We run unattended drink points in malls and stations. Fresh bubble tea sells there, but staffed counters don't pay after hours, so we want a robotic bubble tea kiosk.

1. Volume and cost: 200 kiosks a year, at a works cost of about 25,000 US dollars each.
2. Place: a plot 2.0 m wide and 2.1 m deep, under a 2.6 m ceiling. Staff can reach the back and the right side.
3. Delivery: through a goods door 1.9 m wide and 2.1 m high, on a pallet truck with 85 mm forks. At most 1,200 kg.
4. Supply: 220 V single phase, 4,700 W in all; drinking water at up to 5 bar; a building drain.
5. Cups: our 600 ml cup, 150 mm high, 90 mm across the rim and 84 mm just under it. It is handed over closed and spill-proof.
6. Menu: at least three cold teas, six syrups and four toppings, with pearls of up to 12 mm in doses of 40 ml or more; also ice and hot water. The drink is mixed before it is closed.
7. Stock: 90 drinks between visits, with 350 ml of tea each.
8. Speed: a drink within two minutes of payment.
9. Robot: carries 3 kg at its tool mount, which follows ISO 9409-1-50-4-M6 so that we can fit other tools.
10. Public safety: nobody can reach the moving robot. Nothing that closes on a hand presses harder than 75 N. The cup is collected 400 to 1,100 mm above the floor.
11. Water: no backflow into the mains, and no single failure lets more than 20 litres out.
12. Maker: an equipment builder with machining, sheet metal, welding and assembly, and with ordinary suppliers for castings, forgings, mouldings, extrusions, printed parts, glass, rubber, plastics, electronics and surface treatment.

---

## Twenty-six stops on a two-metre plot

The menu, with room to grow, takes about 26 places where a cup stops: two cup droppers, two granule hoppers, five toppings, four tea outlets, ice, hot water, six spouts, three syrup bottles, closing and handover.

| Option | Result |
|---|---|
| Straight conveyor | 26 stops × 100 mm = 2.6 m, longer than the plot; even the bare menu's 18 would fill it |
| Conveyor in a loop | fits, but takes the floor where staff stand to refill |
| Four-axis robot | reaches the stops, but can't tilt the cup; a stirrer would need washing |
| **Six-axis arm** | reaches the stops, and rocks the cup to mix |

Rocking by ±20° needs 42 × tan 20° = 15 mm of free height under the rim.

The arm stands on a pedestal amid the counters, over two base beams. With the cup's rim at 900 mm, the cup's axis reaches about 800 mm from the base axis. The farthest stop, the sealer's ring, is 732 mm away.

The tea freezer is 716 mm wide. Beside the cabinet it would make the kiosk 2.44 m wide, or 2.19 m if turned sideways. It goes into a bay behind, which adds 400 mm to the body's depth.

## Getting it through the door

The cabinet is welded from steel tube on a 5 mm deck. The sign crown is a separate unit, screwed on from inside. Without it the body is 1,843 mm high over its roof fans.

Six castors of 300 kg carry about 1,000 kg. Four feet, rated 8 kN each against an average of 2.5 kN, or about 4.9 kN if an uneven floor leaves only two bearing, jack the kiosk up by 90 mm for the forks.

## Two joint sizes, not one or six

The worst gravity load is on the shoulder, with the arm stretched level:

- the arm itself: about 30 N m, from estimated masses;
- gripper and full cup: 1.0 kg × 9.81 × 0.71 m + 0.8 kg × 9.81 × 0.86 m = 14 N m.

That makes 44 N m. The large joint is rated at 47 N m and peaks at 107. Its motor gives 0.75 N m × 100 × about 0.65 = 49 N m through the strain wave reducer, and turns at 3,000 rpm for 180°/s. Its spring brake holds 1 N m × 100 = 100 N m when power fails.

One size throughout would save parts. But three large reducers in the wrist add 2.2 kg, or 2.2 × 9.81 × 0.52 = 11 N m, and the shoulder would be over its rating. So base, shoulder and elbow are large, and the three wrist joints small. They share one layout, and 600 of each size are built a year.

Each reducer contains the crossed roller bearing that carries the next link. Power and bus leads run from board to board through the hollow shafts, so no hose bundle sweeps past the drinks; only a short lead to the gripper lies outside.

## Holding a soft cup

A thin cup held by squeezing alone can slip once it is wet. The fingers close round the 84 mm collar, and the rim rests on them. Parallel links keep both fingers square to the cup. The servo's 220 N gives 220 / 2 × 13 / 45.9 = 31 N a finger, and its screw locks itself.

## Dosing pearls whole

A peristaltic pump suits tea and syrup, but pinches its hose flat, and pearls with it. Each topping therefore has a piston of 40 mm bore and stroke (50 ml) and a three-way plug. The narrowest bore is 16 mm, for pearls of 12. A spring closes the outlet when air is lost.

## A handover that keeps hands out

Simply stopping the arm while the hatch is open would waste its time. Instead, a lift lowers the cup by 200 mm, a shutter closes the well above it, and only then is the hatch unbolted. A safety relay lets the arm run only while the hatch is bolted or the well shuttered.

The door's motor can push with 2π × 0.12 N m / 0.008 m × 0.6 = 57 N. A sensing edge trips at 10 N, and a light curtain stops the door sooner.

## Water

A normally closed valve in the rear panel admits 2 L/min, so a shut-down kiosk holds no hose at mains pressure. The water falls into a 15 L drum from 22 mm above the overflow's 16 mm bore. Either a high-level switch or a leak sensor shuts the valve. Staff stand on a raised, drained floor, with the cables under it.

## Materials and processes at 200 a year

| Pieces | Material | Process and what it asks |
|---|---|---|
| Frame, pedestal | mild steel S235 | sawn tube, welded; panel holes drilled afterwards |
| Skins, cabinets, signs | steel DC01 | laser, folds, powder coat |
| Counters, wet parts | stainless steel 304 | laser and folds; valve parts machined from bar |
| Arm foot and housings | aluminium A356 | investment casting; stock is left where seats are machined |
| Arm tubes, slats | aluminium 6063-T6 | extrusion |
| Joint caps, gripper head | PA12 | sintered powder, no mould |
| Rotor shafts; hubs | steel C45; aluminium 6061-T6 | turned; shaft seats ground |
| Gripper links, fingers | aluminium 6061-T6 | laser or milling, red anodised |
| Arm bands | rubber EPDM | compression moulding |
| Topping lids, plungers | acetal | turned |

The cost aim decides the caps: a mould at an assumed 6,000 dollars adds 15 to 30 dollars to each cap in the first year, at 400 or 200 of a kind. It also rules out die-casting tools for seven different castings.

Bought units include reducers, motors, sealer, ice maker, freezer, pumps, compressor and screens.

## Power and signals

Six breakers feed the mains loads. The arm runs on 48 V at up to 15 A; pumps, valves and the cabinet's lights run on 24 V. One RS-485 chain links the stations. Two stop buttons and the staff door's lock drop four contactors.

## Building and refilling

The frame is welded and coated, then skinned. The electrical panel, hatch slides and cabinet walls come next, then the deck units, the floor cables with the raised floor over them, and the counters with their stations. Joints are built on the bench and coupled from the foot outward. Leads are threaded with bare contacts, which click into their plugs before the caps close. The arm is set on two dowels, the windows are glazed, the freezer slides in from behind, and rear panel, crown and staff door finish the kiosk.

Cups and granules hang on the staff door and swing out with it. Tea barrels are changed through a locked rear panel. A topping doser lifts out once two knurled nuts and its four air lines are off.

## Check against the brief

| Target | Verdict |
|---|---|
| Cost | Not costed: prices of bought units, materials and working hours must be added up before release; sintered caps, castings without die-casting tools and two joint sizes serve it, but the stronger shoulder may add a third size |
| Plot, ceiling | Met: 1,728 × 1,886 × 2,318 mm |
| Goods door, forks | Met: body 1,696 mm wide, and about 1,950 mm high on the truck; 90 mm under the castors |
| Mass | Met by estimate: about 1,000 kg; to be weighed |
| 4,700 W | Met with everything on: 4,160 W (hot tank 1,000, arm 720, compressor 550, ice 450, sealer 400, 24/12 V supply 350, freezer 250, warmer 200, displays 120, and about 120 lost in the 48 V and 24/12 V supplies, at an assumed 90% efficiency). Nothing staggers the heaters, so a 2,000 W element in the hot tank would make it 5,160 W; with 1,000 W, reheating takes twice as long |
| Water at 5 bar | Met: the float valve is rated 6 bar |
| Cup, closing | Closed by a 90 mm film sealer; spill-proof isn't shown yet: the film's tightness to be tested on full, tipped cups |
| Menu | Met in number and dose: four teas, nine syrups, five toppings of 50 ml, ice, hot water. Pearl flow and mixing to be tested, and whether the turning plug cuts pearls; if it does, its ports must be reshaped |
| 90 drinks | Met overall: 166 cups; 40 L / 0.35 L = 114 teas. A single favourite tea runs out after 28, and a topping after about 44 (2.2 L / 50 ml): open until the buyer tells how sales split. Toppings stand uncooled; how long they keep must be settled, or their cylinders cooled |
| Two minutes | To be tested; tea takes 0.35 / 1.5 L/min = 14 s |
| 3 kg at the tool | **Missed** at full stretch: 30 + 3 × 9.81 × 0.67 = 50 N m against 47 continuous. Cup and gripper, at an estimated 44 N m, are too near the rating to count as met before the links are weighed. The shoulder needs a stronger reducer and motor, sized for those weights and the tool's overhang; that may cost a third joint size |
| Tool mount | Met: 50 mm bolt circle, M6 threads, dowel, 63 mm outside and 31.5 mm pilot; fits to be checked. The wrist's 68 mm are 5 mm too wide for the standard, so the flange's last 7 mm are turned down. Fuse, socket and button sit behind them, which takes a flange 31 mm long. The gripper's barrel is 48 mm long instead of 54, so that its links swing no farther out. At 25 mm the fuse would leave only 5 mm of the pilot free; here 11 mm are |
| Public safety | Open: the left pane is only toughened, and if it shatters, the arm is within reach; it must be laminated like the front one. Pushing force 57 N at an assumed 60% screw efficiency, but 94 N without friction; force and impact to be tested, and the motor's current lowered if they exceed 75 N. Cup stands 439 to 589 mm up |
| Backflow | Met by the sum, to be tested at full inflow. At least 20 mm of air gap is usual. At 2 L/min a 9 mm overflow would need about 22 mm of head, and leave some 8 mm. The 16 mm bore needs 22 × (9 / 16)⁴ = 2 mm above its middle, so it doesn't run full: the water stands at its top edge at most, 22 mm under the valve |
| 20 litres | To be tested: drum 15 L, hot tank 16 L, if the leak sensor trips at once. Nothing in the model guards the mains hose ahead of the rear valve; it needs a burst stop at the building's tap |

Other weak spots: tea lines are flushed by hand every day. The reducers' bolt circles must be checked against the supplier's drawing before tooling. The elbow casting is thick at its neck, so the first one should be cut open there.

## Still drawn with the weak shoulder and left pane

The model that follows doesn't have the stronger shoulder joint or the laminated left pane yet, and both hold up its release. Until the overflow has passed its test, no kiosk may be connected to drinking water.

design.py (build123d, millimetres) builds the pieces and their assembly, and ends with product, the parts list, where each made piece names the folder of its shop programs. Its other words: bodies: what moves as one, the first standing still; joins: how the copies of a body hold; joints: a tree, each at 0 in the pose drawn; loops: pins that close a linkage; couples: gears, screws, belts and cables; followers: pushed along until they touch; cables: drawn only; order: each copy with the way it comes from, and how far; show: about six seconds of the product at work; yearly: how many are made in a year; spec: the ratings, loads, sizes and flows of such a product; drives: what moves each axis; tools: tool points with their payload. Part 1 of 8:

FILE: design.py
"""Robotic bubble tea kiosk: a welded steel cabinet, a six-axis arm with a cup gripper, and the stations that it serves."""

from contextlib import contextmanager
from functools import cache
from math import acos, atan2, cos, degrees, hypot, radians, sin, sqrt, tan
from types import SimpleNamespace

from build123d import *


UP, DOWN, EAST, WEST, BACK, FORE = (0, 0, 1), (0, 0, -1), (1, 0, 0), (-1, 0, 0), (0, 1, 0), (0, -1, 0)
CUT = Mode.SUBTRACT

# ---- Cabinet: x from the middle, y from the face of the right pillar, z from the floor
HALF_W, DECK_Z, BODY_TOP, HEIGHT, SKIN = 800, 55, 1805, 2318, 1.5
TALL_BEND = 3  # inner radius of the folds that run the cabinet's full height
FRONT_Y, RECESS_X, WINDOW_END, REAR_Y = 80, -768, 700, 1330
BAY_X, BAY_Y = -540, 1730  # the machinery bay behind the crown gives the kiosk a depth of about 1885
PLINTH_OUT, BAY_PLINTH_OUT, PLINTH_R, SKIRT_T, DECK_T = 48, 24, 46, 2, 5
SKIRT_Z = 10  # the skirt clears thresholds as the beams do, and a flat spanner reaches the feet under it
FOOT_PAD, FOOT_PAD_T, FOOT_STEM = 46, 4, 140  # the feet jack the kiosk 90 high for a pallet truck
GLASS_GAP, TAPE_T, TAPE_W, WINDOW_FRAME_T = 1.5, 1.5, 15, 6
GLASS_RELIEF = 10  # radius in the inside corner of the front pane, which is laminated: its strips round the hatch are too narrow to toughen
TUBE, TUBE_T, BEAM_W, BEAM_T, MID_BEAM_Y = 40, 2, 60, 3, 705
STUD_HOLE, PIN_HOLE, STUD_BITE, STUD_L, LONG_STUD_L = 5, 5.5, 0.08, 12, 20  # reamed for flush-head studs FH-M5 and pins TPS-5
PILLAR_X, CORNER_PANEL_X, CORNER_COVER = 646, -588, 35
SILL_Z, HEADER_Z, DIP_Z, DIP_X, WINDOW_X, GLASS = 651, 1462, 365, -524, -101, 6
BELT_H, BELT_D, SIDE_BELT_D = 60, 80, 30
HATCH_X, HATCH_Z, HATCH_OPEN, HATCH_OUTER, HATCH_R, SURROUND_T = -314, 569, 272, 324, 24, 15
SCREEN_X, SCREEN_Z, BEZEL_W, BEZEL_H, BEZEL_RIM, BEZEL_T, PICTURE_W, PICTURE_H = 310, 1058, 443, 782, 14, 20, 356, 628
DISPLAY_T, LEFT_DISPLAY, RIGHT_DISPLAY = 35, (1015, 1063, 550, 818), (530, 1007, 620, 1058)  # y, z, width, height
MENU_TOP_Y, MENU_FOOT_Y, MENU_BORDER = -20, 60, 23
CORNICE_W, CORNICE_D, CORNICE_H, CORNICE_R, CROWN_Y = 1728, 1500, 55, 40, 620
CROWN_W, CROWN_D = 1524, 1296
CROWN_R = 66  # the least radius that the slats bear, bent soft on a mandrel and aged after
SLAT_Z, SLAT_H, SLAT_D, SLAT_T, SLAT_EDGE, SLAT_PITCH, SLAT_ROWS = 1872, 54, 38, 2, 0.4, 65, 6
SIGN_W, ROUND_SIGN_X, ROUND_SIGN_Z, ROUND_SIGN_D, ROUND_SIGN_T = 674, -550, 2058, 308, 40
DOOR_Y0, DOOR_Y1, DOOR_Z0, DOOR_Z1, DOOR_T, DOOR_SWING, DOOR_EYE_Z = 127, 898, 60, 1758, 33, 105, 1700
HINGE_OUT, HINGE_L, HINGE_T, HINGE_PIN, HINGE_Z, STILE_IN = 8, 100, 5, 10, (540, 1005, 1465), 27
SERVICE_W, SERVICE_H, SERVICE_Z, WATER_LANE, WATER_INLET_Z, DRAIN_OUTLET_Z, FLOOR_OUTLET_Z = 700, 400, 905, -474, 350, 290, 76

# ---- Cell
COUNTER_Z, COUNTER_EDGE, FLANGE, LINING = 740, 45, 25, 1
WELL_X0, WELL_Y0, WELL_Y1, COUNTER_X0, COUNTER_X1, FRONT_COUNTER_X1 = -440, 345, 1062, -716, 756, 165
FREEZER_X, FREEZER_Y, FREEZER_W, FREEZER_D, FREEZER_H, FREEZER_WALL, FREEZER_SHELF, FREEZER_SEAM = -74, 1448, 716, 460, 1335, 50, 900, 1080
FREEZER_LUGS, BARRELS = (-300, 300), [154 * (k - 1.5) for k in range(4)]
LOUVRE_W, LOUVRE_H, LOUVRE_Z, LOUVRE_PITCH, PARTITION_W = 348, 360, 330, 351, 190
TRAY_L, TRAY_W, TRAY_H, TRAY_Z = 500, 125, 70, 250
DRAIN_X, DRAIN_HOLE, TREAD_T, TREAD_FOOT, RIM_T, RIM_H, FLOOR_DRAIN = -107, 16, 4, 75, 2, 20, (-370, 930)
TREAD = [(-305, 352), (172, 352), (172, 252), (740, 252), (740, 1055), (-432, 1055), (-432, 790), (-305, 790)]  # the raised floor's corners
TREAD_FEET = [(x, y) for x in (-275, -40, 215, 411, 660) for y in (540, 760)] + [(x, 1020) for x in (-400, -190, 90, 290, 480, 700)] + [(-275, 420), (-40, 369), (215, 340), (650, 310)]  # between the cables
SYRUP_SHELF, SYRUP_SHELF_Z, CONTAINER, DRUM_SIZE, OVERFLOW_Z = (-680, -486, 376, 1031), 356, (210, 92, 215), (190, 430, 200), 160
OVERFLOW_TAIL = (19, 16)  # outside and bore: at 2 L/min it doesn't run full, which keeps the air break
CABLE_SLOT, CABLE_SLOT_Z, SUMP_Y, SUMP_NECK = (110, 50), 45, -170, 44
PEDESTAL, PEDESTAL_T, PEDESTAL_R, SEAT_W, SEAT_T = 120, 4, 10, 134, 15
CABLE_WAY_D, CABLE_WAY_Z, LEAD_WAY_D, PLUG_WAY_D, BELT_FEED_X = 20, 40, 6, 30, 482
DOSER_X, DOSER_PITCH, DOSER_Y, DOSERS, SHELF_Z, SHELF_Y0, SHELF_Y1, SHELF_T = -365, 145, 1140, 5, 845, 1085, 1185, 2
VALVE_BLOCK, NOZZLE_OUT, NOZZLE_R, NOZZLE_TIP, NOZZLE_PCD, TOPPING_D, TOPPING_L = 60, 135, 18, 19, 44, 90, 400
VALVE_BORE, PLUG_BORE, UNION_D, UNION_BORE, UNION_SEAT, NOZZLE_BORE, TIP_BORE = 30, 48, 24, 20, 5, 22, 16  # for pearls of 12
PLUNGER_D, PLUNGER_NOSE, PLUNGER_ENDS, PLUNGER_THREAD, VALVE_STROKE, NOSE_SEAL_Z = 21.7, 15.8, (-29, 52), 14, 40, -23  # the acetal has room to swell in hot water
PISTON_D, PISTON_STROKE, PISTON_FLANGE, PISTON_L, DOSER_STUD_X = 40, 40, 5, 103, 42  # 50 ml a stroke
WET_CORD, PORT_SEAT, PORT_SEAT_T, ROD_SEAT, ROD_SEAT_T, COLLAR_T, VALVE_SCREWS = 2.5, 36, 2, 26, 3.3, 6, 21  # O-rings squeezed by 20%, the sliding one on the plunger by 14%
VALVE_COVER_T, VALVE_COVER_PCD, COVER_SPIGOT, COVER_GROOVE, UNION_END = 4, 54, 5, (22, -4, -0.7), 28  # the groove: radius of its floor, from, to
COLLAR_FOOT, COLLAR_NECK, COLLAR_NECK_Z, COLLAR_CONE_Z, COLLAR_D = 72, 40, 24, 56, 96.4
ACRYLIC, PLASTIC_WALL, PRESS_T, SPOUT_WALL = 3, 3, 6, 1
NOZZLE_BOX, OUTLET_BOX, VENT_HOOD = (44, 105, 135), (150, 200, 140), (310, 230, 270)  # width, depth, height
NOZZLE_BOX_Z, TEA_HOSE_Z, HOOD_CHAMFER, OUTLET_Y, OUTLET_Z, HANGER_H = 802, 890, 60, 975, 700, 20
HOSE_GUIDE, END_COVER, LINING_COVER = (36, 92, 58), (34, 22, 125), (902, 1320, 1340, 1765)  # width, depth, height; the cover's y and z
BACKING_T, OUTLET_WAY = 4, (990, 790)  # a plate on the hinge post carries the outlet box, and its hoses come through it
SEALER_X, SEALER_Y, SEALER_RING_Y, SEALER_RING_Z, SEALER_STROKE = -560, 1005, 935, 900, 130
RACK_X, RACK_Y, RACK_W, RACK_L, RACK_T, RACK_H, CHEEK_H, BOTTLE_PITCH, PRESS_X, PUMP_TOP, PUMP_STROKE = -590, 610, 220, 480, 2, 210, 270, 154, -78, 290, 25
PRESS_GUIDE_Y, DIVIDER = 30, (45, 103, 110, 3)  # a divider: from, to, height, thickness
TAP_X, TAP_PITCH, TAP_H, SPOUT_D, SPOUT_R, SPOUT_RISE, SPOUT_ARC, SPOUT_TIP = -540, 70, 66, 10, 85, 24, 135, 20
ICE_X, ICE_Y, ICE_W, ICE_D, ICE_H, ICE_OUTLET = 525, 1352, 400, 535, 730, (450, 1005)
WELL_Y, WELL_BORE, WELL_RIM, CHAMBER_W, CHAMBER_Y0, CHAMBER_Y1 = 220, 96, 124, 292, 134, 316
SLIDE_H, SLIDE_T, SLIDE_SCREW_Y, CARRIAGE_H, CARRIAGE_D, RAIL_H = 325, 3, 33, 36, 44, 13
HATCH_DOOR_Y, HATCH_TRAVEL, LIFT_TRAVEL, PLATFORM_D, PLATFORM_T = 131, 286, 200, 88, 6
HATCH_GAP, HATCH_LAP, GUIDE_X, GUIDE_W, GUIDE_T, GUIDE_L, GUIDE_GRIP, GUIDE_PLAY = 3, 14, 148, 30, 13, 620, 10, 0.3
EDGE_H, EDGE_T, EDGE_FOOT, TRIM_T, TRIM_D, STEPPER_L = 20, 6, 8, 0.9, 6, 23  # the door's sensing edge, the trim that it passes, and the short motor
CHAMBER_SUMP, POST_WAY, CHAMBER_DRAIN = 18, (48, 40), (-86, 285)  # the chamber's floor is a tray that holds a whole drink
BOLT_D, BOLT_STROKE, SHUTTER_W, SHUTTER_TRAVEL, SHUTTER_DRIVE_Y, SHUTTER_SWITCH, WELL_DEPTH = 8, 12, 94, 100, 75, (40, -62), 40
STRAW_X0, STRAW_X1, STRAW_Y0, STRAW_Y1, STRAW_H = -205, 51, 126, 335, 200
STRAW_DROP, STRAW_DROP_D, STRAW_UNIT = (-182, 225), 20, (190, 130, STRAW_H - SKIN)
DROPPER_OUT, DROPPER_Y, DROPPER_Z, MAGAZINE_D, MAGAZINE_L, MAGAZINE_STAY_Z = 108, (330, 490), 800, 104, 800, 1560
DROPPER_BORE, SCROLL_AT, SCROLL_CORE, SCROLL_D, SCROLL_ENDS, DROPPER_GEAR, STACK_Z, CUP_PITCH = 94, 56, 18, 26, (4, 48), (8, 16), 30, 9
HOPPER_OUT, HOPPER_Y, HOPPER_Z = 100, (660, 790), 1020
PANEL_X, PANEL_Z, PANEL_W, PANEL_H, PANEL_T, COVER_D = 415, 460, 490, 740, 3, 110
RAIL_Z, RAIL_POST, COVER_TOP, GLAND_Z, GLAND_D, GLAND_H = (280, 160), 52, 360, -296, 82, 20  # on the panel; the upper rail stands on posts
BREAKER_WAY, BREAKER_LID, FILTER_W, FILTER_D, FILTER_Z = (-188.5, 72.5, 45.5), (290, 76, 26), 90, 35, (330, 720)  # the cut-out is that of DIN 43880
FANS, FAN_WAY_D, READER_Z, LOCK_PIN = ((450, 1560), (600, 1560)), 114, SCREEN_Z - 330, (145, 1020)
READER_NOSE, READER_COVER, KEY_D, OUTER_STOP = (66, 40), 2, 16, (962, 1400)
LUG_RING_T, TOOTHED_T, ROPE_EYE_T, ROPE_D = 1, 0.6, 3, 6
IO_BOARD_W, IO_BOARD_H, IO_BOARD_EDGE = 120, 80, 5
IO_TERMINALS = [11.5 * (k - 3.5) + (4.5 if k > 3 else -4.5) for k in range(8)]
IO_BOARD_HOLES = [(x * (IO_BOARD_W / 2 - IO_BOARD_EDGE), y * (IO_BOARD_H / 2 - IO_BOARD_EDGE)) for x in (1, 0, -1) for y in (1, -1)]

# Where the arm holds the cup: x, y, height of the rim, bearing of the gripper. It reaches the sealer's ring with its wrist turned over
STATIONS = {"over the well": (HATCH_X, WELL_Y, 930, 255), "topping": (DOSER_X + DOSER_PITCH, DOSER_Y - NOZZLE_OUT, 785, 100), "spout": (-376, 645, 850, 170)}

# ---- Arm
ARM_X, ARM_Y, ARM_Z = 110, 640, 540  # middle of the foot's underside
FOOT_H, FOOT_D, FOOT_PCD, FOOT_FLANGE, FOOT_SCOOP = 144, 132, 110, 12, 16
SEAM = 1  # gap between two links
SHOULDER_NECK_AT, SHOULDER_NECK, SHOULDER_BARREL, SHOULDER_CAP = 78, 65, 126, 48
UPPER_ARM, FOREARM = 280, 240  # axis to axis
LINK_NECK_AT, LINK_BARREL, LINK_NECK = 52, 90, 58
ELBOW_NECK_AT, ELBOW_BARREL, ELBOW_DOME, ELBOW_BORE = 48, 77, 15, 74
WRIST_NECK_AT, WRIST_BARREL, WRIST_NECK = 55, 90, 85
SWIVEL_NECK_AT, SWIVEL_BARREL, SWIVEL_NECK = 46, 86, 45
HAND_NECK_AT, HAND_BARREL, HAND_NECK = 62, 98, 73
UPPER_TUBE, FORE_TUBE = (64, 58, 22), (56, 52, 20)  # across the joint axis, along it, corner radius
TUBE_WALL, TUBE_LAP, TUBE_BAND, TUBE_BAND_T, SPIGOT_WALL, TUBE_GLUE = 2.5, 22, 14, 1.2, 4.5, 0.3
JOINT_BAND, JOINT_BAND_T, CAP_H, CAP_LAP, CAP_WALL = 18, 2, 14, 11, 2.5
CAP_SCREW_AT, CAP_SEAL_AT, CAP_CORD, CAP_GROOVE = 3.2, 8, 2.5, (3.3, 2)  # the screws stay outside the O-ring, which is squeezed by 20%
LIGHT_RING_D, LIGHT_RING_BORE, HAND_LIGHT_D, HAND_LIGHT_BORE = 84, 62, 22, 15
FLANGE_L, FLANGE_PCD, FLANGE_PILOT, FLANGE_SOCKET_AT = 31, 50, 31.5, 18  # ISO 9409-1-50-4-M6
FLANGE_OUTER, FLANGE_STEP = 63, 7  # the standard's outside, and the length that is turned down to it

# The two joint sizes, built round the strain wave units CSD-25-2UH (85 x 37) and CSD-17-2UH (62 x 26.5). Depths run from the housing's front face toward its cap
LARGE = SimpleNamespace(name="Large", d=90, room=82, case_d=85, unit_l=37, case_pcd=77, case_screw=(3, 30), case_count=12,
                        out_d=66, out_pcd=48, spline_d=63, hub_screw=(4, 14), hub_count=8, hub_floor=7, hub_room=61, spigot=78, spigot_end=17,
                        ring_at=11, ring_count=6, stator_d=60, stack=15, overhang=4.5, gap_d=43, rotor_bore=33,
                        plate_pcd=70, brake_d=56)
SMALL = SimpleNamespace(name="Small", d=68, room=62, case_d=62, unit_l=26.5, case_pcd=56, case_screw=(2.5, 25), case_count=6,
                        out_d=46, out_pcd=36, spline_d=43, hub_screw=(3, 10), hub_count=6, hub_floor=5, hub_room=47, spigot=58, spigot_end=12,
                        ring_at=7, ring_count=4, stator_d=50, stack=8, overhang=4, gap_d=35, rotor_bore=26,
                        plate_pcd=55.4, brake_d=39)
SEAL_T, CASE_THREAD, BRAKE_L, BRAKE_EAR, STANDOFF_L, AIR_GAP, WAVE_T = 3, 7, 12, 2, 20, 0.6, 0.5
BOSS_D, WEB_BOSS, PLATE_T, PLATE_BOSS = 29, 6, 4, 7  # both rotor bearings sit in bosses that reach in under the stator's end windings
for size in (LARGE, SMALL):
    size.cap_seat = size.room + 1
    size.case_end = size.unit_l - SEAM
    size.case_seat = size.case_end + CASE_THREAD - size.case_screw[1]
    size.boss_end = size.case_end + WEB_BOSS
    size.stack_at = size.boss_end + 2
    size.web_end = size.stack_at - size.overhang - 1
    size.floor = size.stack_at + size.stack + size.overhang + 1
    size.brake_at = size.floor + PLATE_T
    size.rear_at = size.brake_at - PLATE_BOSS
    size.ring_z = size.brake_at + BRAKE_L + 1
    size.shaft_end = size.brake_at + BRAKE_L - 0.5
    size.board_at = size.brake_at + BRAKE_EAR + STANDOFF_L
BEARING_BORE, BEARING_D, BEARING_W = 15, 24, 5  # 6802
SHAFT_BORE, SHAFT_NOSE, SHAFT_TAIL, SHAFT_FLAT, WIRE_TUBE_D, WIRE_TUBE_BORE = 11, 14, 14, 6.65, 10, 8
ENCODER_D, ENCODER_W, DRIVER_D, DRIVER_PCD, DRIVER_HOLE, PCB = 24, 3, 54, 46, 12, 1.6
TUBE_BEARING_D, TUBE_BEARING_W, ENCODER_HUB_D, ENCODER_HUB_LAP, TUBE_PLAY = 15, 4, 17, 3, 0.03  # 6700, between rotor and wire tube
TIGHT, BEARING_FIT, SLIDE, BOND = 0.02, 0.01, 0.04, 0.05  # on diameter: press fit, bearing seat, pilot, glue line
BEARING_SEAT, BONDED_SEAT, BEARING_JOURNAL = BEARING_D - BEARING_FIT, BEARING_D + 3 * BEARING_FIT, BEARING_BORE + BEARING_FIT
DOWEL_SLOT = (8, 6 + SLIDE, 10)  # length, width, depth: one dowel places the arm's foot, and the other only clocks it in this radial slot
BAND_STRETCH, SEAL_BITE = 0.02, 0.15
SOCKET_PEG_D, MOTOR_SOCKET, BRAKE_SOCKET, KEY_SOCKET = 3, (14.8, -8.9), (19.8, 11), (-10.4, -2.4)  # Micro-Fit 3.0, JST PH, JST SH
HARNESS, TOOL_LEAD = 2.2, 2.5  # each of three loose leads: 48 V and ground of 1.5 mm2 in FEP, and the CAN pair; the gripper's cable
HARNESS_SLEEVE_L, HARNESS_SLEEVE_BORE, SOCKET_MOUTH, PLUG_BACK = 8, 7, 15.5, 10.5  # the socket's mouth and the plug's back, from the axis
POWER_PIN_HOLE, POWER_PIN_PITCH, POWER_PIN_ROW = 1.9, 5, SOCKET_MOUTH + 8
LEAD_HOLE, LEAD_Y = 8, 3  # for the motor's leads in the bearing plate

# ---- Gripper: x across the fingers, y up, z out of the tool flange
GRIP_D, GRIP_BORE, ADAPTER_L, GRIP_BARREL_END = 68, 62, 12, 50
HEAD_W, HEAD_H, HEAD_FLAT, HEAD_CENTRE, HEAD_COVER_D, HEAD_BOSS_D = 64, 44, 78, 98, 50, 32
SERVO_D, SERVO_FROM, SERVO_TO = 30, 14, 68
CRANK_PIVOT, LINK_PIVOT, LINK_L, LINK_ANGLE = (20, 92), (8, 110), 56, 35
LINK_T, LINK_W, CARRIER_T, LINK_PLAY, YOKE_PIN_X, LINK_PIN_L = 3, 10, 14, 0.2, 7, 22.5
FINGER_X, FINGER_T, FINGER_H, FINGER_FROM, FINGER_SCREWS = 37, 6, 18, 164, (171, 185)
CUP_REACH = 244  # tool flange to the cup's axis
CUP_RIM, CUP_COLLAR, CUP_BASE, CUP_H = 90, 84, 60, 150
GRIP_RANGE = (-3.2, 4.4)  # stroke of the yoke for an opening of 60 to 110
GRIP_SOCKET_AT, READER_AT, FLANGE_BUTTON_ANGLE = 28, 15, 112.5


# ======================================================================== Modelling helpers

def outline(points):
    """A sketch through (u, v) corners; a third number rounds that corner."""
    with BuildSketch() as sketch:
        with BuildLine():
            Polyline(*[p[:2] for p in points], close=True)
        make_face()
        for corner in points:
            if len(corner) > 2 and corner[2]:
                fillet(sketch.vertices().sort_by_distance(corner[:2])[0], corner[2])
    return sketch.sketch


def oblong(u0, u1, v0, v1, radius=0):
    return [(u0, v0, radius), (u1, v0, radius), (u1, v1, radius), (u0, v1, radius)]


def plan(z=0):
    """Sketch in x, y; thickness goes up."""
    return Plane.XY.offset(z)


def front(y=0):
    """Sketch in x, z; thickness goes toward the viewer."""
    return Plane.XZ.offset(-y)


def side(x=0):
    """Sketch in y, z; thickness goes to the right."""
    return Plane.YZ.offset(x)


def slab(plane, points, thickness, mode=Mode.ADD):
    extrude(plane * outline(points), thickness, dir=plane.z_dir, mode=mode)


def block(x0, x1, y0, y1, z0, z1, radius=0, mode=Mode.ADD):
    slab(plan(z0), oblong(x0, x1, y0, y1, radius), z1 - z0, mode)


def rod(d, start, way, length, mode=Mode.ADD):
    with Locations(aim(start, way)):
        Cylinder(d / 2, length, align=(Align.CENTER, Align.CENTER, Align.MIN), mode=mode)


def ring(d, bore, z0, z1, mode=Mode.ADD):
    turned(oblong(bore / 2, d / 2, z0, z1), mode)


def turned(points, mode=Mode.ADD):
    """Revolves a profile of (radius, z) corners about z."""
    revolve(Plane.XZ * outline(points), Axis.Z, mode=mode)


def slots(plane, spots, length, width, thickness, upright=False):
    with BuildSketch(plane) as sketch:
        with Locations(*spots):
            SlotOverall(length, width, rotation=90 * upright)
    extrude(sketch.sketch, thickness, mode=CUT)


def folded(plane, points, thickness, length, mode=Mode.ADD):
    """A strip of sheet that lies to the left of a line of (u, v) corners. Bends have one thickness of inner radius, or a corner's third number."""
    corners = [Vector(*p[:2]) for p in points]
    lefts = [Vector(a.Y - b.Y, b.X - a.X).normalized() for a, b in zip(corners, corners[1:])]
    near, far = [], []
    for point, corner, before, after in zip(points, corners, lefts[:1] + lefts, lefts + lefts[-1:]):
        across = corner + (before + after) * (thickness / (1 + before.dot(after)))
        inner, turn = point[2] if len(point) > 2 else thickness, before.cross(after).Z
        radii = (0, 0) if abs(turn) < 1e-9 else (inner + thickness, inner) if turn > 0 else (inner, inner + thickness)
        near.append((corner.X, corner.Y, radii[0]))
        far.append((across.X, across.Y, radii[1]))
    slab(plane, near + far[::-1], length, mode)


def pan(width, depth, height, thickness, radius):
    """A tray centred on the origin, with its four sides folded up and its corners relieved."""
    x, y, relief = width / 2, depth / 2, radius + thickness
    folded(front(y - relief), [(-x, height), (-x, 0, radius), (x, 0, radius), (x, height)], thickness, depth - 2 * relief)
    folded(side(relief - x), [(-y, height), (-y, 0, radius), (y, 0, radius), (y, height)], thickness, width - 2 * relief)


def aim(point, way, across=None):
    """A place whose z points along way."""
    return Location(Plane(origin=point, z_dir=way, x_dir=across))


def polar(radius, angle):
    return radius * cos(radians(angle)), radius * sin(radians(angle))


def bolt_circle(pcd, count, z, way=UP, start=0):
    return [aim((*polar(pcd / 2, start + 360 * k / count), z), way) for k in range(count)]


def round_rim(d, count, z, start=0):
    """Places that face outward from a cylinder."""
    return [aim((*polar(d / 2, start + 360 * k / count), z), (*polar(1, start + 360 * k / count), 0)) for k in range(count)]


def spot(place, x=0, y=0, z=0):
    return tuple((place * Pos(x, y, z)).position)


def heading(place, x=0, y=0, z=1):
    return tuple(Vector(spot(place, x, y, z)) - place.position)


# ======================================================================== The build sheet: places, bodies, joins, holes and order

PITCH = {2.5: 0.45, 3: 0.5, 4: 0.7, 5: 0.8, 6: 1, 8: 1.25, 10: 1.5, 12: 1.75}
CLEARANCE = {2.2: 2.4, 2.5: 2.9, 2.9: 3.2, 3: 3.4, 4: 4.5, 4.2: 4.5, 5: 5.5, 6: 6.6, 8: 9, 10: 11, 12: 13}
PILOT = {2.2: 1.7, 2.9: 2.3, 4.2: 3.3}
SCREW_KINDS = {"cap": ("Cap screw", "ISO4762 M"), "button": ("Button screw", "ISO7380 M"), "flat": ("Countersunk screw", "ISO10642 M"),
               "tapping": ("Tapping screw", "TAPPING "), "hexagon": ("Hexagon screw", "ISO4017 M"),
               "security": ("Security screw", "pin-Torx button head screw M"), "security tapping": ("Security tapping screw", "pin-Torx pan head tapping screw ")}
AT, PLACES, HOLES, SCREWS, BODIES = {}, {}, {}, {}, {"kiosk": []}
JOINS, JOINTS, COUPLES, DRIVES, LOOPS, STEPS = [], [], [], [], [], [[]]


def piece_of(copy):
    return copy.rpartition("-")[0]


def add_copy(piece, place, body="kiosk"):
    PLACES.setdefault(piece, []).append(place)
    copy = f"{piece}-{len(PLACES[piece])}"
    AT[copy] = place
    BODIES.setdefault(body, []).append(copy)
    return copy


def step(copies, way, travel):
    """A step of the order; way is a direction, or a list of straight moves from the place outward."""
    STEPS[-1].append({"put": copies, **({"path": way} if isinstance(way, list) else {"from": way, "travel": travel})})


def put(piece, place=Pos(), way=UP, travel=200, body="kiosk", **joins):
    """Fits one copy; joins name the kind of join and the copies that it is made with."""
    copy = add_copy(piece, place, body)
    step([copy], way, travel)
    for kind, others in joins.items():
        JOINS.extend([copy, other, kind] for other in ([others] if isinstance(others, str) else others))
    return copy


def put_unit(parts, place, way=UP, travel=200):
    """Fits the parts of one bought unit together; a part is a piece, or (piece, body), or (piece, body, its own place)."""
    parts = [(p, "kiosk") if isinstance(p, str) else p for p in parts]
    copies = [add_copy(p[0], p[2] if len(p) > 2 else place, p[1]) for p in parts]
    step(copies, way, travel)
    return copies


def stretch_on(piece, place, body, seat):
    """A rubber ring that is stretched open and let go on its seat."""
    copy = add_copy(piece, place, body)
    STEPS[-1].append({"put": [copy], "in_place": "opened"})
    JOINS.append([copy, seat, "press"])  # its own tension holds it
    return copy


@contextmanager
def group(name, way=UP, travel=200):
    """What is fitted inside is built on the bench, and then goes in as one."""
    STEPS.append([])
    yield
    steps = STEPS.pop()
    STEPS[-1].append({"group": name, "steps": steps})
    step(["@" + name], way, travel)


def hole(copy, place, kind, d, start, end):
    """Notes a hole in a copy's piece, from start to end under place."""
    own = AT[copy].inverse() * place
    mouth, inward = spot(own, z=-start), heading(own, z=-1)
    key = tuple(round(v, 2) + 0 for v in (*mouth, *inward, d))
    HOLES.setdefault(piece_of(copy), {})[key] = SimpleNamespace(kind=kind, d=d, at=mouth, along=inward, depth=end - start)


def body_of(copy):
    return next(name for name, copies in BODIES.items() if copy in copies)


def screw(kind, d, length, places, through, into, grip, travel=None, then=None):
    """Screws that pass through some copies, grip thick in all, and hold in another; places are where their heads bear. then: a sidestep out of a tight place."""
    name, standard = SCREW_KINDS[kind]
    piece = f"{name} {'' if 'tapping' in kind else 'M'}{d}x{length}"
    SCREWS[piece] = f"{standard}{d}x{length}"
    for place in places:
        for k, copy in enumerate([through] if isinstance(through, str) else through):
            hole(copy, place, "countersunk" if kind == "flat" and k == 0 else "clear", d, 0, grip)
        hole(into, place, "pilot" if "tapping" in kind else "tapped", d, grip, length + (1 if d < 6 else 2))
        out = Vector(heading(place)) * (travel or length + 10)
        put(piece, place, [tuple(out), then(place)] if then else heading(place), out.length, body_of(into))


def cut_holes(piece):
    """Cuts the screw holes that the build sheet gives this piece."""
    sets, low = {}, (Align.CENTER, Align.CENTER, Align.MIN)
    for h in HOLES.get(piece, {}).values():
        sets.setdefault((h.kind, h.d, h.depth), []).append(aim(h.at, h.along))
    for (kind, d, depth), places in sets.items():
        with Locations(*places):
            if kind == "tapped":
                Cylinder(d / 2, depth, align=low, mode=CUT)
                Cylinder((d - PITCH[d]) / 2, depth + 3 * PITCH[d], align=low, mode=CUT)
            else:
                Cylinder({"pilot": PILOT, "clear": CLEARANCE, "countersunk": CLEARANCE}.get(kind, {d: d})[d] / 2, depth + 1, align=low, mode=CUT)
            if kind == "countersunk":
                Cone(1.12 * d, 0, 1.12 * d, align=low, mode=CUT)


def joint(name, kind, on, moves, at, axis, limits=None, **more):
    JOINTS.append({"name": name, "type": kind, "on": on, "moves": moves, "at": at, "axis": axis, **({"range": limits} if limits else {}), **more})


# ======================================================================== Cabinet

FRAME_TOP, BEAM_Z = BODY_TOP - SKIN, DECK_Z - DECK_T - TUBE / 2
IN = SKIN + TUBE / 2  # from a skin's face to the middle of the tube behind it
X_LEFT, X_RECESS, X_RIGHT, X_BAY, X_WIDE = IN - HALF_W, RECESS_X + IN, HALF_W - IN, BAY_X + IN, SKIN + TUBE - HALF_W
Y_FRONT, Y_WIDE, Y_HINGE, Y_REAR, Y_BAY = FRONT_Y + IN, WINDOW_END + TUBE / 2, DOOR_Y1 + 2 + TUBE / 2, REAR_Y - IN, BAY_Y - IN
X_MULLION, X_HATCH, X_SCREEN, X_PANEL = WINDOW_X + 12, DIP_X - 12, PILLAR_X - 6, PANEL_X - PANEL_W / 2 + TUBE / 2
Z_SILL, Z_DIP, Z_HEADER, Z_TOP, Z_MID = SILL_Z - 12, DIP_Z - 12, HEADER_Z + TUBE / 2, FRAME_TOP - TUBE / 2, 1485  # the freezer passes under the middle rear rail
H, B = TUBE / 2, BEAM_W / 2
SQUARE, HEAVY, WIDE, BEAM = (TUBE, TUBE, TUBE_T), (TUBE, TUBE, BEAM_T), (2 * TUBE, TUBE, TUBE_T), (BEAM_W, TUBE, BEAM_T)
BEAM_X = HALF_W - SKIN - B


def post(x, y, z0=DECK_Z, z1=FRAME_TOP):
    return (x, y, z0), (x, y, z1)


def across(x0, x1, y, z):
    return (x0, y, z), (x1, y, z)


def along(x, y0, y1, z):
    return (x, y0, z), (x, y1, z)


# Tubes of the welded frame, in the order of welding: section, and the ends of each copy
FRAME = {
    "Cross beam": (BEAM, [across(-BEAM_X - B, BEAM_X + B, y, BEAM_Z) for y in (Y_FRONT, MID_BEAM_Y, Y_REAR)]),
    "Side beam": (BEAM, [along(x, a + B, b - B, BEAM_Z) for x in (-BEAM_X, ARM_X, BEAM_X) for a, b in ((Y_FRONT, MID_BEAM_Y), (MID_BEAM_Y, Y_REAR))]),
    "Bay side beam": (BEAM, [along(x, Y_REAR + B, Y_BAY - B, BEAM_Z) for x in (X_BAY, ARM_X, BEAM_X)]),
    "Bay cross beam": (BEAM, [across(X_BAY - B, BEAM_X + B, Y_BAY, BEAM_Z)]),
    "Corner post": (SQUARE, [post(X_RECESS, Y_FRONT, z1=HEADER_Z)]),
    "Front post": (SQUARE, [post(x, Y_FRONT, z1=HEADER_Z) for x in (X_MULLION, X_SCREEN)]),
    "Short post": (SQUARE, [post(x, Y_FRONT, z1=Z_SILL + H) for x in (X_HATCH, X_PANEL)]),
    "Wide post": (WIDE, [post(X_WIDE, y) for y in (Y_WIDE, Y_REAR)]),
    "Latch post": (SQUARE, [post(X_RIGHT, Y_FRONT)]),
    "Hinge post": (HEAVY, [post(X_RIGHT, Y_HINGE)]),
    "Bay left post": (SQUARE, [post(X_BAY, y) for y in (Y_REAR, Y_BAY)]),
    "Bay right post": (SQUARE, [post(X_RIGHT, Y_BAY)]),
    "Front sill": (SQUARE, [across(X_RECESS + H, X_HATCH - H, Y_FRONT, Z_SILL)]),
    "Hatch sill": (SQUARE, [across(X_HATCH + H, X_MULLION - H, Y_FRONT, Z_DIP)]),
    "Left rail": (SQUARE, [along(x, Y_FRONT + H, Y_WIDE - H, z) for x, z in ((X_RECESS, Z_SILL), (X_LEFT, Z_HEADER), (X_LEFT, Z_TOP))]),
    "Header rail": (SQUARE, [across(X_LEFT - H, X_RIGHT - H, Y_FRONT, z) for z in (Z_HEADER, Z_TOP)]),
    "Stub post": (SQUARE, [post(X_LEFT, Y_FRONT, Z_HEADER + H, Z_TOP - H)]),
    "Left top rail": (SQUARE, [along(X_LEFT, Y_WIDE + H, Y_REAR - H, Z_TOP)]),
    "Return rail": (SQUARE, [across(X_WIDE + TUBE, X_BAY - H, Y_REAR, Z_TOP)]),
    "Bay rail": (SQUARE, [along(X_BAY, Y_REAR + H, Y_BAY - H, Z_TOP)]),
    "Door rail": (HEAVY, [along(X_RIGHT, Y_FRONT + H, Y_HINGE - H, Z_TOP)]),
    "Right rail": (SQUARE, [along(X_RIGHT, Y_HINGE + H, Y_BAY - H, Z_TOP)]),
    "Rear rail": (SQUARE, [across(X_BAY + H, X_RIGHT - H, y, z) for y, z in ((Y_BAY, Z_MID), (Y_BAY, Z_TOP))]),
}
ROOMS = {}  # the box that each frame member fills


def weld_in(piece, place, room, way=UP):
    """Puts a member into the frame, and welds it to those that it butts against."""
    laps = lambda other: sorted(min(room[1][k], other[1][k]) - max(room[0][k], other[0][k]) for k in range(3))
    copy = put(piece, place, way, 1900, weld=[name for name, other in ROOMS.items() if abs(laps(other)[0]) < 0.01 and laps(other)[1] > 5])
    ROOMS[copy] = room
    return copy


def weld_tubes(*pieces):
    for piece in pieces:
        (width, height, _), runs = FRAME[piece]
        for start, end in runs:
            way = (Vector(end) - Vector(start)).normalized()
            place = aim(start, way, BACK if way.X else EAST)
            a, b = spot(place, -width / 2, -height / 2), spot(place, width / 2, height / 2, (Vector(end) - Vector(start)).length)
            weld_in(piece, place, (tuple(map(min, a, b)), tuple(map(max, a, b))), UP if way.Z and start[2] == DECK_Z or start[2] in (BEAM_Z, Z_TOP) else WEST if way.Y else FORE if start[1] < REAR_Y else BACK)


def member_at(point):
    return next(name for name, (low, high) in ROOMS.items() if all(a <= v <= b for a, v, b in zip(low, point, high)))


def heads(way, *points):
    return [aim(point, way) for point in points]


def screw_to_frame(through, places, grip, kind="tapping", d=4.2, length=9.5, **way):
    """The heavy tubes are too thick for a tapping screw, and are tapped."""
    for place in places:
        member = member_at(spot(place, z=-grip - 1))
        heavy = kind == "tapping" and FRAME[piece_of(member)][0] == HEAVY
        screw(*(("button", 4, 8) if heavy else (kind, d, length)), [place], through, member, grip, **way)


def clinch(sheet, place, stud="Clinch stud", d=STUD_HOLE, wall=SKIN):
    """Presses a flush stud or pin into a sheet."""
    hole(sheet, place, "reamed", d, 0, wall)
    return put(stud, place * Pos(0, 0, SKIN - wall), heading(place, z=-1), 20, body_of(sheet), press=sheet)


def panel_fitting(piece, sheet, place):
    """A fitting with a thread of M22 goes through a sheet, and its nut on from behind."""
    hole(sheet, place, "bore", 22.3, 0, SKIN)
    copy = put(piece, place, heading(place), 60)
    put("Panel nut", place * Pos(0, 0, -SKIN), heading(place, z=-1), 30)
    return copy


def hang_panel(piece, wall, place, width, height, lock_in=30):
    """A panel hangs on two pins, and the tongue of its lock holds it behind the wall; place is the middle of its lower edge."""
    lock, pegs = place * Pos(0, height - lock_in, SKIN), [place * aim((s * (width / 2 - 12), 12, 0), DOWN) for s in (1, -1)]
    with group(f"{piece.lower()} {len(PLACES.get(piece, [])) + 1}", heading(place), 60):
        panel = put(piece, place)
        for peg in pegs:
            clinch(panel, peg, "Clinch pin", PIN_HOLE)
            hole(wall, peg * Pos(0, 0, SKIN), "bore", 6, 0, SKIN)
    hole(panel, lock, "bore", 19.3, 0, SKIN)
    put("Cam lock", lock, heading(place), 40)
    put("Cam lock tongue", lock * Pos(0, 0, -SKIN), heading(place, z=-1), 30)  # the key turns it; drawn fixed


def bush(place, *walls):
    """Lines a light's lead way through walls that lie on each other, each a copy and its thickness."""
    depth = 0
    for copy, thickness in walls:
        hole(copy, place, "bore", LEAD_WAY_D, depth, depth := depth + thickness)
    put("Lead grommet", place, heading(place), 60, press=walls[0][0])


def on_studs(name, outward, points, stud="Clinch stud", finish_off=None):
    """A skin with flush studs that are pressed in and painted with it; their nuts go in through the far wall of the frame tubes."""
    places = heads(tuple(-Vector(outward)), *points)
    with group(name.lower(), outward, 200):
        skin = put(name)
        for place in places:
            clinch(skin, place, stud)
        if finish_off:
            finish_off(skin)
    for place in places:
        member = member_at(spot(place, z=1))
        depth = abs(Vector(*ROOMS[member][1]).dot(Vector(outward)) - Vector(*ROOMS[member][0]).dot(Vector(outward)))
        wall = FRAME[piece_of(member)][0][2]
        hole(member, place * Pos(0, 0, wall), "bore", 7, 0, wall)
        hole(member, place * Pos(0, 0, depth), "bore", 16, 0, wall)
        put("Flange nut", place * Pos(0, 0, wall), heading(place), depth + 20)
    return skin


PLINTH_X, PLINTH_Y0, PLINTH_Y1 = HALF_W + PLINTH_OUT, -PLINTH_OUT, REAR_Y + PLINTH_OUT
BACKING = ((X_RIGHT - H, Y_HINGE + H, OUTLET_Z - 30), (X_RIGHT - H + BACKING_T, OUTLET_Y + OUTLET_BOX[0] / 2, OUTLET_Z + OUTLET_BOX[2] + 30))
PLINTH_BAY_X, PLINTH_BAY_Y, SKIRT_SEAM_Y = BAY_X - BAY_PLINTH_OUT, BAY_Y + BAY_PLINTH_OUT, 400
with group("body", UP, 100):
    weld_tubes(*list(FRAME)[:4])
    DECK = weld_in("Deck", Pos(0, 0, DECK_Z - DECK_T), ((-PLINTH_X, PLINTH_Y0, DECK_Z - DECK_T), (PLINTH_X, PLINTH_Y1, DECK_Z)))
    BAY_DECK = weld_in("Bay deck", Pos(0, 0, DECK_Z - DECK_T), ((PLINTH_BAY_X, PLINTH_Y1, DECK_Z - DECK_T), (PLINTH_X, PLINTH_BAY_Y, DECK_Z)))
    put("Front skirt", Pos(0, 0, SKIRT_Z), DOWN, 80, weld=DECK)
    for skirt in ("Left skirt", "Right skirt"):
        put(skirt, Pos(0, 0, SKIRT_Z), DOWN, 80, weld=[DECK, BAY_DECK])
    weld_tubes(*list(FRAME)[4:])
    weld_in("Backing plate", Pos(), BACKING, EAST)
    FRONT_FRAME = put("Front window frame", way=FORE, weld=["Corner post-1", "Front post-1", "Front sill-1", "Short post-1", "Hatch sill-1", "Header rail-1"])
    LEFT_FRAME = put("Left window frame", way=WEST, weld=["Corner post-1", "Wide post-1", "Left rail-1", "Left rail-2"])
    PEDESTAL_COLUMN = put("Pedestal", Pos(ARM_X, ARM_Y, DECK_Z), UP, 1900, weld=DECK)
    SEAT = put("Pedestal seat", Pos(ARM_X, ARM_Y, ARM_Z - SEAT_T), UP, 1400, weld=PEDESTAL_COLUMN)
    for x, y in ((-620, Y_FRONT), (700, Y_FRONT), (X_BAY, 1600), (600, Y_BAY)):  # they are set from outside by their pads, and a nylon patch locks them
        beam, place = member_at((x, y, BEAM_Z)), aim((x, y, BEAM_Z - H), DOWN)
        hole(beam, place, "bore", 20.2, 0, BEAM_T)
        hole(beam, Pos(x, y, BEAM_Z + H), "clear", 12, 0, BEAM_T)
        hole(member_at((x, y, DECK_Z - 1)), Pos(x, y, DECK_Z), "clear", 12, 0, DECK_T)
        put("Foot sleeve", place, DOWN, 50, weld=beam)
        put("Levelling foot", Pos(x, y, 0), DOWN, FOOT_STEM + 20)
    for x, y in ((-660, 176), (660, 176), (-694, 1054), (694, 1100), (-444, 1634), (694, 1634)):  # each 44 from a beam: its wheel sweeps a radius of 37
        place = Pos(x, y, DECK_Z)
        hole(member_at((x, y, DECK_Z - 1)), place, "clear", 12, 0, DECK_T)
        put("Castor", Pos(x, y, DECK_Z - DECK_T), DOWN, 80)
        put("Thin nut", place, UP, 30)

BEHIND_SCREEN = {"Android host": (SCREEN_Z + 220, 160, 110, 32), "Payment reader": (READER_Z, 90, 60, 25)}  # z, width, height, depth
UNIT_STUDS = {piece: heads(BACK, *[(SCREEN_X + s * (width / 2 + 10), FRONT_Y + SKIN, z) for s in (1, -1)]) for piece, (z, width, *_) in BEHIND_SCREEN.items()}
# The front's studs lie behind belt and pillar; where it shows, the skin is bonded to the posts like the glass
FRONT_SKIN = on_studs("Front skin", FORE, [(x, FRONT_Y + SKIN, z) for x, zs in ((X_HATCH, (450, 620)), (X_MULLION, (450, 620)), (PILLAR_X + 3, (180, 760, 1400))) for z in zs],
                      finish_off=lambda skin: [clinch(skin, place) for places in UNIT_STUDS.values() for place in places])
JOINS += [[FRONT_SKIN, upright, "glue"] for upright in ("Front post-1", "Short post-1")]
CORNER_PANEL = on_studs("Corner panel", WEST, [(RECESS_X + SKIN, Y_FRONT, 120), (RECESS_X + SKIN, Y_FRONT, 520), (RECESS_X + SKIN, 640, Z_SILL)], "Black clinch stud")
LEFT_SKIN = on_studs("Left skin", WEST, [(SKIN - HALF_W, y, z) for y in (Y_WIDE, Y_REAR) for z in (150, 1000, 1680)] + [(SKIN - HALF_W, Y_FRONT, 1640)])
PILLAR = on_studs("Pillar", EAST, [(HALF_W - SKIN, Y_FRONT, z) for z in (150, 760, 1680)])
on_studs("Bay skin", WEST, [(BAY_X + SKIN, Y_BAY, z) for z in (150, 1680)] + [(BAY_X + SKIN, REAR_Y + 80, Z_TOP)])
RIGHT_SKIN = on_studs("Right skin", EAST, [(HALF_W - SKIN, y, z) for y in (Y_HINGE, Y_BAY) for z in (150, 1680)] + [(HALF_W - SKIN, 300, Z_TOP)],
                      finish_off=lambda skin: panel_fitting("Stop button", skin, aim((HALF_W, *OUTER_STOP), EAST)))
OUTER_STOP_BUTTON = "Stop button-1"  # beside the staff door

MENU_H, MENU_X, MENU_W = FRAME_TOP - HEADER_Z, (PILLAR_X - 0.5 - HALF_W) / 2, HALF_W + PILLAR_X - 0.5
MENU_TILT = degrees(atan2(MENU_FOOT_Y - MENU_TOP_Y, MENU_H))
MENU_FACE = Pos(MENU_X, (MENU_TOP_Y + MENU_FOOT_Y) / 2, HEADER_Z + MENU_H / 2) * Rot(X=90 + MENU_TILT)


def weld_menu_box(back):
    face = put("Menu face", way=FORE, weld=back)
    for x, way in ((-HALF_W, WEST), (PILLAR_X - 0.5 - SKIN, EAST)):
        put("Menu cheek", Pos(x, 0, 0), way, weld=[back, face])


MENU_BACK = on_studs("Menu back", FORE, [(x, FRONT_Y + SKIN, z) for x in (-600, 0, 500) for z in (Z_HEADER, Z_TOP)], "Black clinch stud", weld_menu_box)
put("Long light strip", aim((MENU_X, FRONT_Y, HEADER_Z + MENU_H / 2), FORE, EAST), FORE, glue=MENU_BACK)
put("Menu diffuser", MENU_FACE, heading(MENU_FACE), glue="Menu face-1")

# The belt's middle line, in x and z; its five lengths are mitred
BELT_LINE = [(SKIRT_T - HALF_W, SILL_Z - BELT_H / 2), (DIP_X - BELT_H / 2, SILL_Z - BELT_H / 2), (DIP_X - BELT_H / 2, DIP_Z - BELT_H / 2),
             (WINDOW_X + BELT_H / 2, DIP_Z - BELT_H / 2), (WINDOW_X + BELT_H / 2, SILL_Z - BELT_H / 2), (PILLAR_X - 0.5, SILL_Z - BELT_H / 2)]
BELT_RUNS = list(zip(("Belt left", "Belt drop", "Belt dip", "Belt drop", "Belt right"), BELT_LINE, BELT_LINE[1:]))
BELT = []
with group("belt", FORE):
    for piece, (x0, z0), (x1, z1) in BELT_RUNS:
        flipped = piece == "Belt drop" and z1 > z0
        start, end = ((x1, z1), (x0, z0)) if flipped else ((x0, z0), (x1, z1))
        place = aim((start[0], FRONT_Y - BELT_D / 2, start[1]), (end[0] - start[0], 0, end[1] - start[1]), FORE if flipped else BACK)
        BELT.append(put(piece, place, FORE, weld=BELT[-1:]))
    put("Belt end", Pos(-HALF_W, FRONT_Y - BELT_D, SILL_Z - BELT_H), WEST, weld=BELT[0])
BELT_SCREW_Z = SILL_Z - BELT_H + 14
for run, skin, points in ((0, CORNER_PANEL, [(-700, BELT_SCREW_Z), (-620, BELT_SCREW_Z)]), (2, FRONT_SKIN, [(x, DIP_Z - BELT_H + 14) for x in (-450, -170)]),
                          (4, FRONT_SKIN, [(x, BELT_SCREW_Z) for x in (60, 560)])):
    screw("tapping", 4.2, 9.5, heads(BACK, *[(x, FRONT_Y + SKIN, z) for x, z in points]), skin, BELT[run], SKIN)
STRIP_Y, STRIP_X = 55, RECESS_X - SIDE_BELT_D / 2
bush(aim((BELT_FEED_X, FRONT_Y + SKIN, SILL_Z - BELT_H / 2), BACK), (FRONT_SKIN, SKIN), (BELT[4], TUBE_T))
bush(aim((STRIP_X, FRONT_Y, SILL_Z - BELT_H / 2), BACK), (BELT[0], TUBE_T))
SIDE_BELT = put("Side belt", aim((STRIP_X, FRONT_Y, SILL_Z - BELT_H / 2), BACK, EAST), [(0, 1.2, 0), (-200, 0, 0)])
screw("tapping", 4.2, 9.5, heads(EAST, *[(RECESS_X + SKIN, y, BELT_SCREW_Z) for y in (180, 600)]), CORNER_PANEL, SIDE_BELT, SKIN)
for host, point, lying in ((BELT[2], (HATCH_X, STRIP_Y, DIP_Z - BELT_H), EAST), (BELT[4], (300, STRIP_Y, SILL_Z - BELT_H), EAST), (SIDE_BELT, (STRIP_X, 390, SILL_Z - BELT_H), BACK)):
    put("Light strip", aim(point, DOWN, lying), DOWN, 30, glue=host)


def vesa(place, z, size=200):
    """VESA 200 x 200 on the back of a screen whose z points out of the wall."""
    return [place * aim((x, y, -z), DOWN) for x in (-size / 2, size / 2) for y in (-size / 2, size / 2)]


def fit_screen(name, place, wall, body="kiosk"):
    case, _ = put_unit([(name, body), (name + " panel", body)], place, heading(place))
    screw("button", 6, 10, vesa(place, SKIN), wall, case, SKIN, 100)
    way = place * aim((0, -160, -SKIN), DOWN)  # the screen's plug stands in it
    hole(wall, way, "bore", PLUG_WAY_D, 0, SKIN)
    put("Wide grommet", way, heading(way), 10, body, press=wall)


SCREEN = aim((SCREEN_X, FRONT_Y, SCREEN_Z), FORE, EAST)
fit_screen("Touchscreen", SCREEN, FRONT_SKIN)
put("Screen bezel", SCREEN, FORE, glue=FRONT_SKIN)
fit_screen("Left display", aim((-HALF_W, *LEFT_DISPLAY[:2]), WEST, FORE), LEFT_SKIN)
for piece, places in UNIT_STUDS.items():
    case = put(piece, aim((SCREEN_X, FRONT_Y + SKIN, BEHIND_SCREEN[piece][0]), BACK, WEST), BACK, 100)
    for place in places:
        hole(case, place * Pos(0, 0, 3), "clear", 5, 0, 3)
        put("Flange nut", place * Pos(0, 0, 3), BACK, 30)
BEZEL_LIGHTS = [SCREEN_X + s * (BEZEL_W - BEZEL_RIM) / 2 for s in (-1, 1)]  # they shine through slots into the bezel
for x in BEZEL_LIGHTS:
    put("Light strip", aim((x, FRONT_Y + SKIN, SCREEN_Z), BACK, UP), BACK, 30, glue=FRONT_SKIN)

LINING_X0, LINING_Y, LINING_BAY_X, LINING_X1 = X_WIDE + TUBE, Y_REAR - H, X_BAY + H, X_RIGHT - H
LEFT_LINING = put("Left lining", way=(0.7, -0.7, 0), travel=300)
screw_to_frame(LEFT_LINING, heads(EAST, *[(LINING_X0 + LINING, Y_WIDE, z) for z in (800, 1300, 1720)]) + heads(FORE, *[(X_BAY, LINING_Y - LINING, z) for z in (800, 1720)]), LINING)
RIGHT_LINING = put("Right lining", way=WEST, travel=300)
screw_to_frame(RIGHT_LINING, heads(WEST, *[(LINING_X1 - LINING, Y_HINGE, z) for z in (400, 1100, LINING_COVER[2] - 15)], *[(LINING_X1 - LINING, y, Z_TOP) for y in (1100, 1600)]), LINING)
SERVICE_COVER, COVER_FACE = put("Lining cover", way=WEST, travel=300), LINING_X1 - 2 * LINING  # behind it lies the outer stop button's back
screw_to_frame([SERVICE_COVER, RIGHT_LINING], heads(WEST, *[(COVER_FACE, Y_HINGE, z) for z in (LINING_COVER[2] + 15, 1560, LINING_COVER[3] - 15)]), 2 * LINING)
screw("tapping", 4.2, 9.5, heads(WEST, *[(COVER_FACE, LINING_COVER[1] - 15, z) for z in (1500, LINING_COVER[3] - 15)]), SERVICE_COVER, RIGHT_LINING, LINING)
REAR_LINING = put("Rear lining", way=FORE, travel=30)
screw_to_frame(REAR_LINING, heads(FORE, *[(x, Y_BAY - H - LINING, z) for x in (-400, 700) for z in (Z_MID, Z_TOP)]), LINING)


# ======================================================================== Arm

SHOULDER_Z = FOOT_H + SEAM + SHOULDER_NECK_AT
SHOULDER_Y = SHOULDER_NECK + SEAM
WRIST_Y = SHOULDER_Y - SEAM - ELBOW_NECK_AT + WRIST_NECK_AT
SWIVEL_Y = WRIST_Y + SEAM + SWIVEL_NECK
SWIVEL_DROP = SWIVEL_NECK_AT + SEAM + HAND_NECK
TOOL_REACH = HAND_NECK_AT + SEAM + FLANGE_L + CUP_REACH


def arm_angles(x, y, rim, yaw):
    """Bearing of the arm's plane, slopes of upper arm and forearm, and the gripper's bearing, for an upright cup with its rim at that height."""
    dx, dy = x - polar(TOOL_REACH, yaw)[0] - ARM_X, y - polar(TOOL_REACH, yaw)[1] - ARM_Y
    out, rise = sqrt(dx * dx + dy * dy - SWIVEL_Y ** 2), rim - FINGER_H / 2 + SWIVEL_DROP - ARM_Z - SHOULDER_Z
    span = hypot(out, rise)
    upper = degrees(atan2(rise, out) + acos((UPPER_ARM ** 2 + span ** 2 - FOREARM ** 2) / (2 * UPPER_ARM * span)))
    fore = degrees(atan2(rise - polar(UPPER_ARM, upper)[1], out - polar(UPPER_ARM, upper)[0]))
    return (degrees(atan2(dy, dx) - atan2(SWIVEL_Y, out)) + 90) % 360 - 90, upper, fore, yaw


POSE = [round(a) for a in arm_angles(*STATIONS["over the well"])]
BEARING, UPPER_SLOPE, FORE_SLOPE, YAW = POSE
FOOT = Pos(ARM_X, ARM_Y, ARM_Z)
TURRET = FOOT * Rot(Z=BEARING)
ELBOW_X, ELBOW_Z = polar(UPPER_ARM, UPPER_SLOPE)[0], SHOULDER_Z + polar(UPPER_ARM, UPPER_SLOPE)[1]
WRIST_X, WRIST_Z = ELBOW_X + polar(FOREARM, FORE_SLOPE)[0], ELBOW_Z + polar(FOREARM, FORE_SLOPE)[1]


def slope(angle):
    return cos(radians(angle)), 0, sin(radians(angle))


# Each joint's frame: z leaves the housing's front face, x points along the housing's neck
J1 = TURRET * aim((0, 0, FOOT_H + SEAM), DOWN, BACK)
J2 = TURRET * aim((0, SHOULDER_Y, SHOULDER_Z), FORE, slope(UPPER_SLOPE))
J3 = TURRET * aim((ELBOW_X, SHOULDER_Y, ELBOW_Z), FORE, slope(UPPER_SLOPE + 180))
ELBOW = TURRET * aim((ELBOW_X, SHOULDER_Y - SEAM, ELBOW_Z), FORE, slope(FORE_SLOPE))
J4 = TURRET * aim((WRIST_X, WRIST_Y, WRIST_Z), BACK, slope(FORE_SLOPE + 180))
J5 = TURRET * aim((WRIST_X, SWIVEL_Y, WRIST_Z - SWIVEL_NECK_AT), DOWN, FORE)
J6 = Pos(spot(TURRET, WRIST_X, SWIVEL_Y, WRIST_Z - SWIVEL_DROP)) * Rot(Z=YAW) * aim((HAND_NECK_AT, 0, 0), EAST, UP)
TOOL = J6 * Pos(0, 0, SEAM + FLANGE_L) * Rot(Z=-90)
MODULES = {}
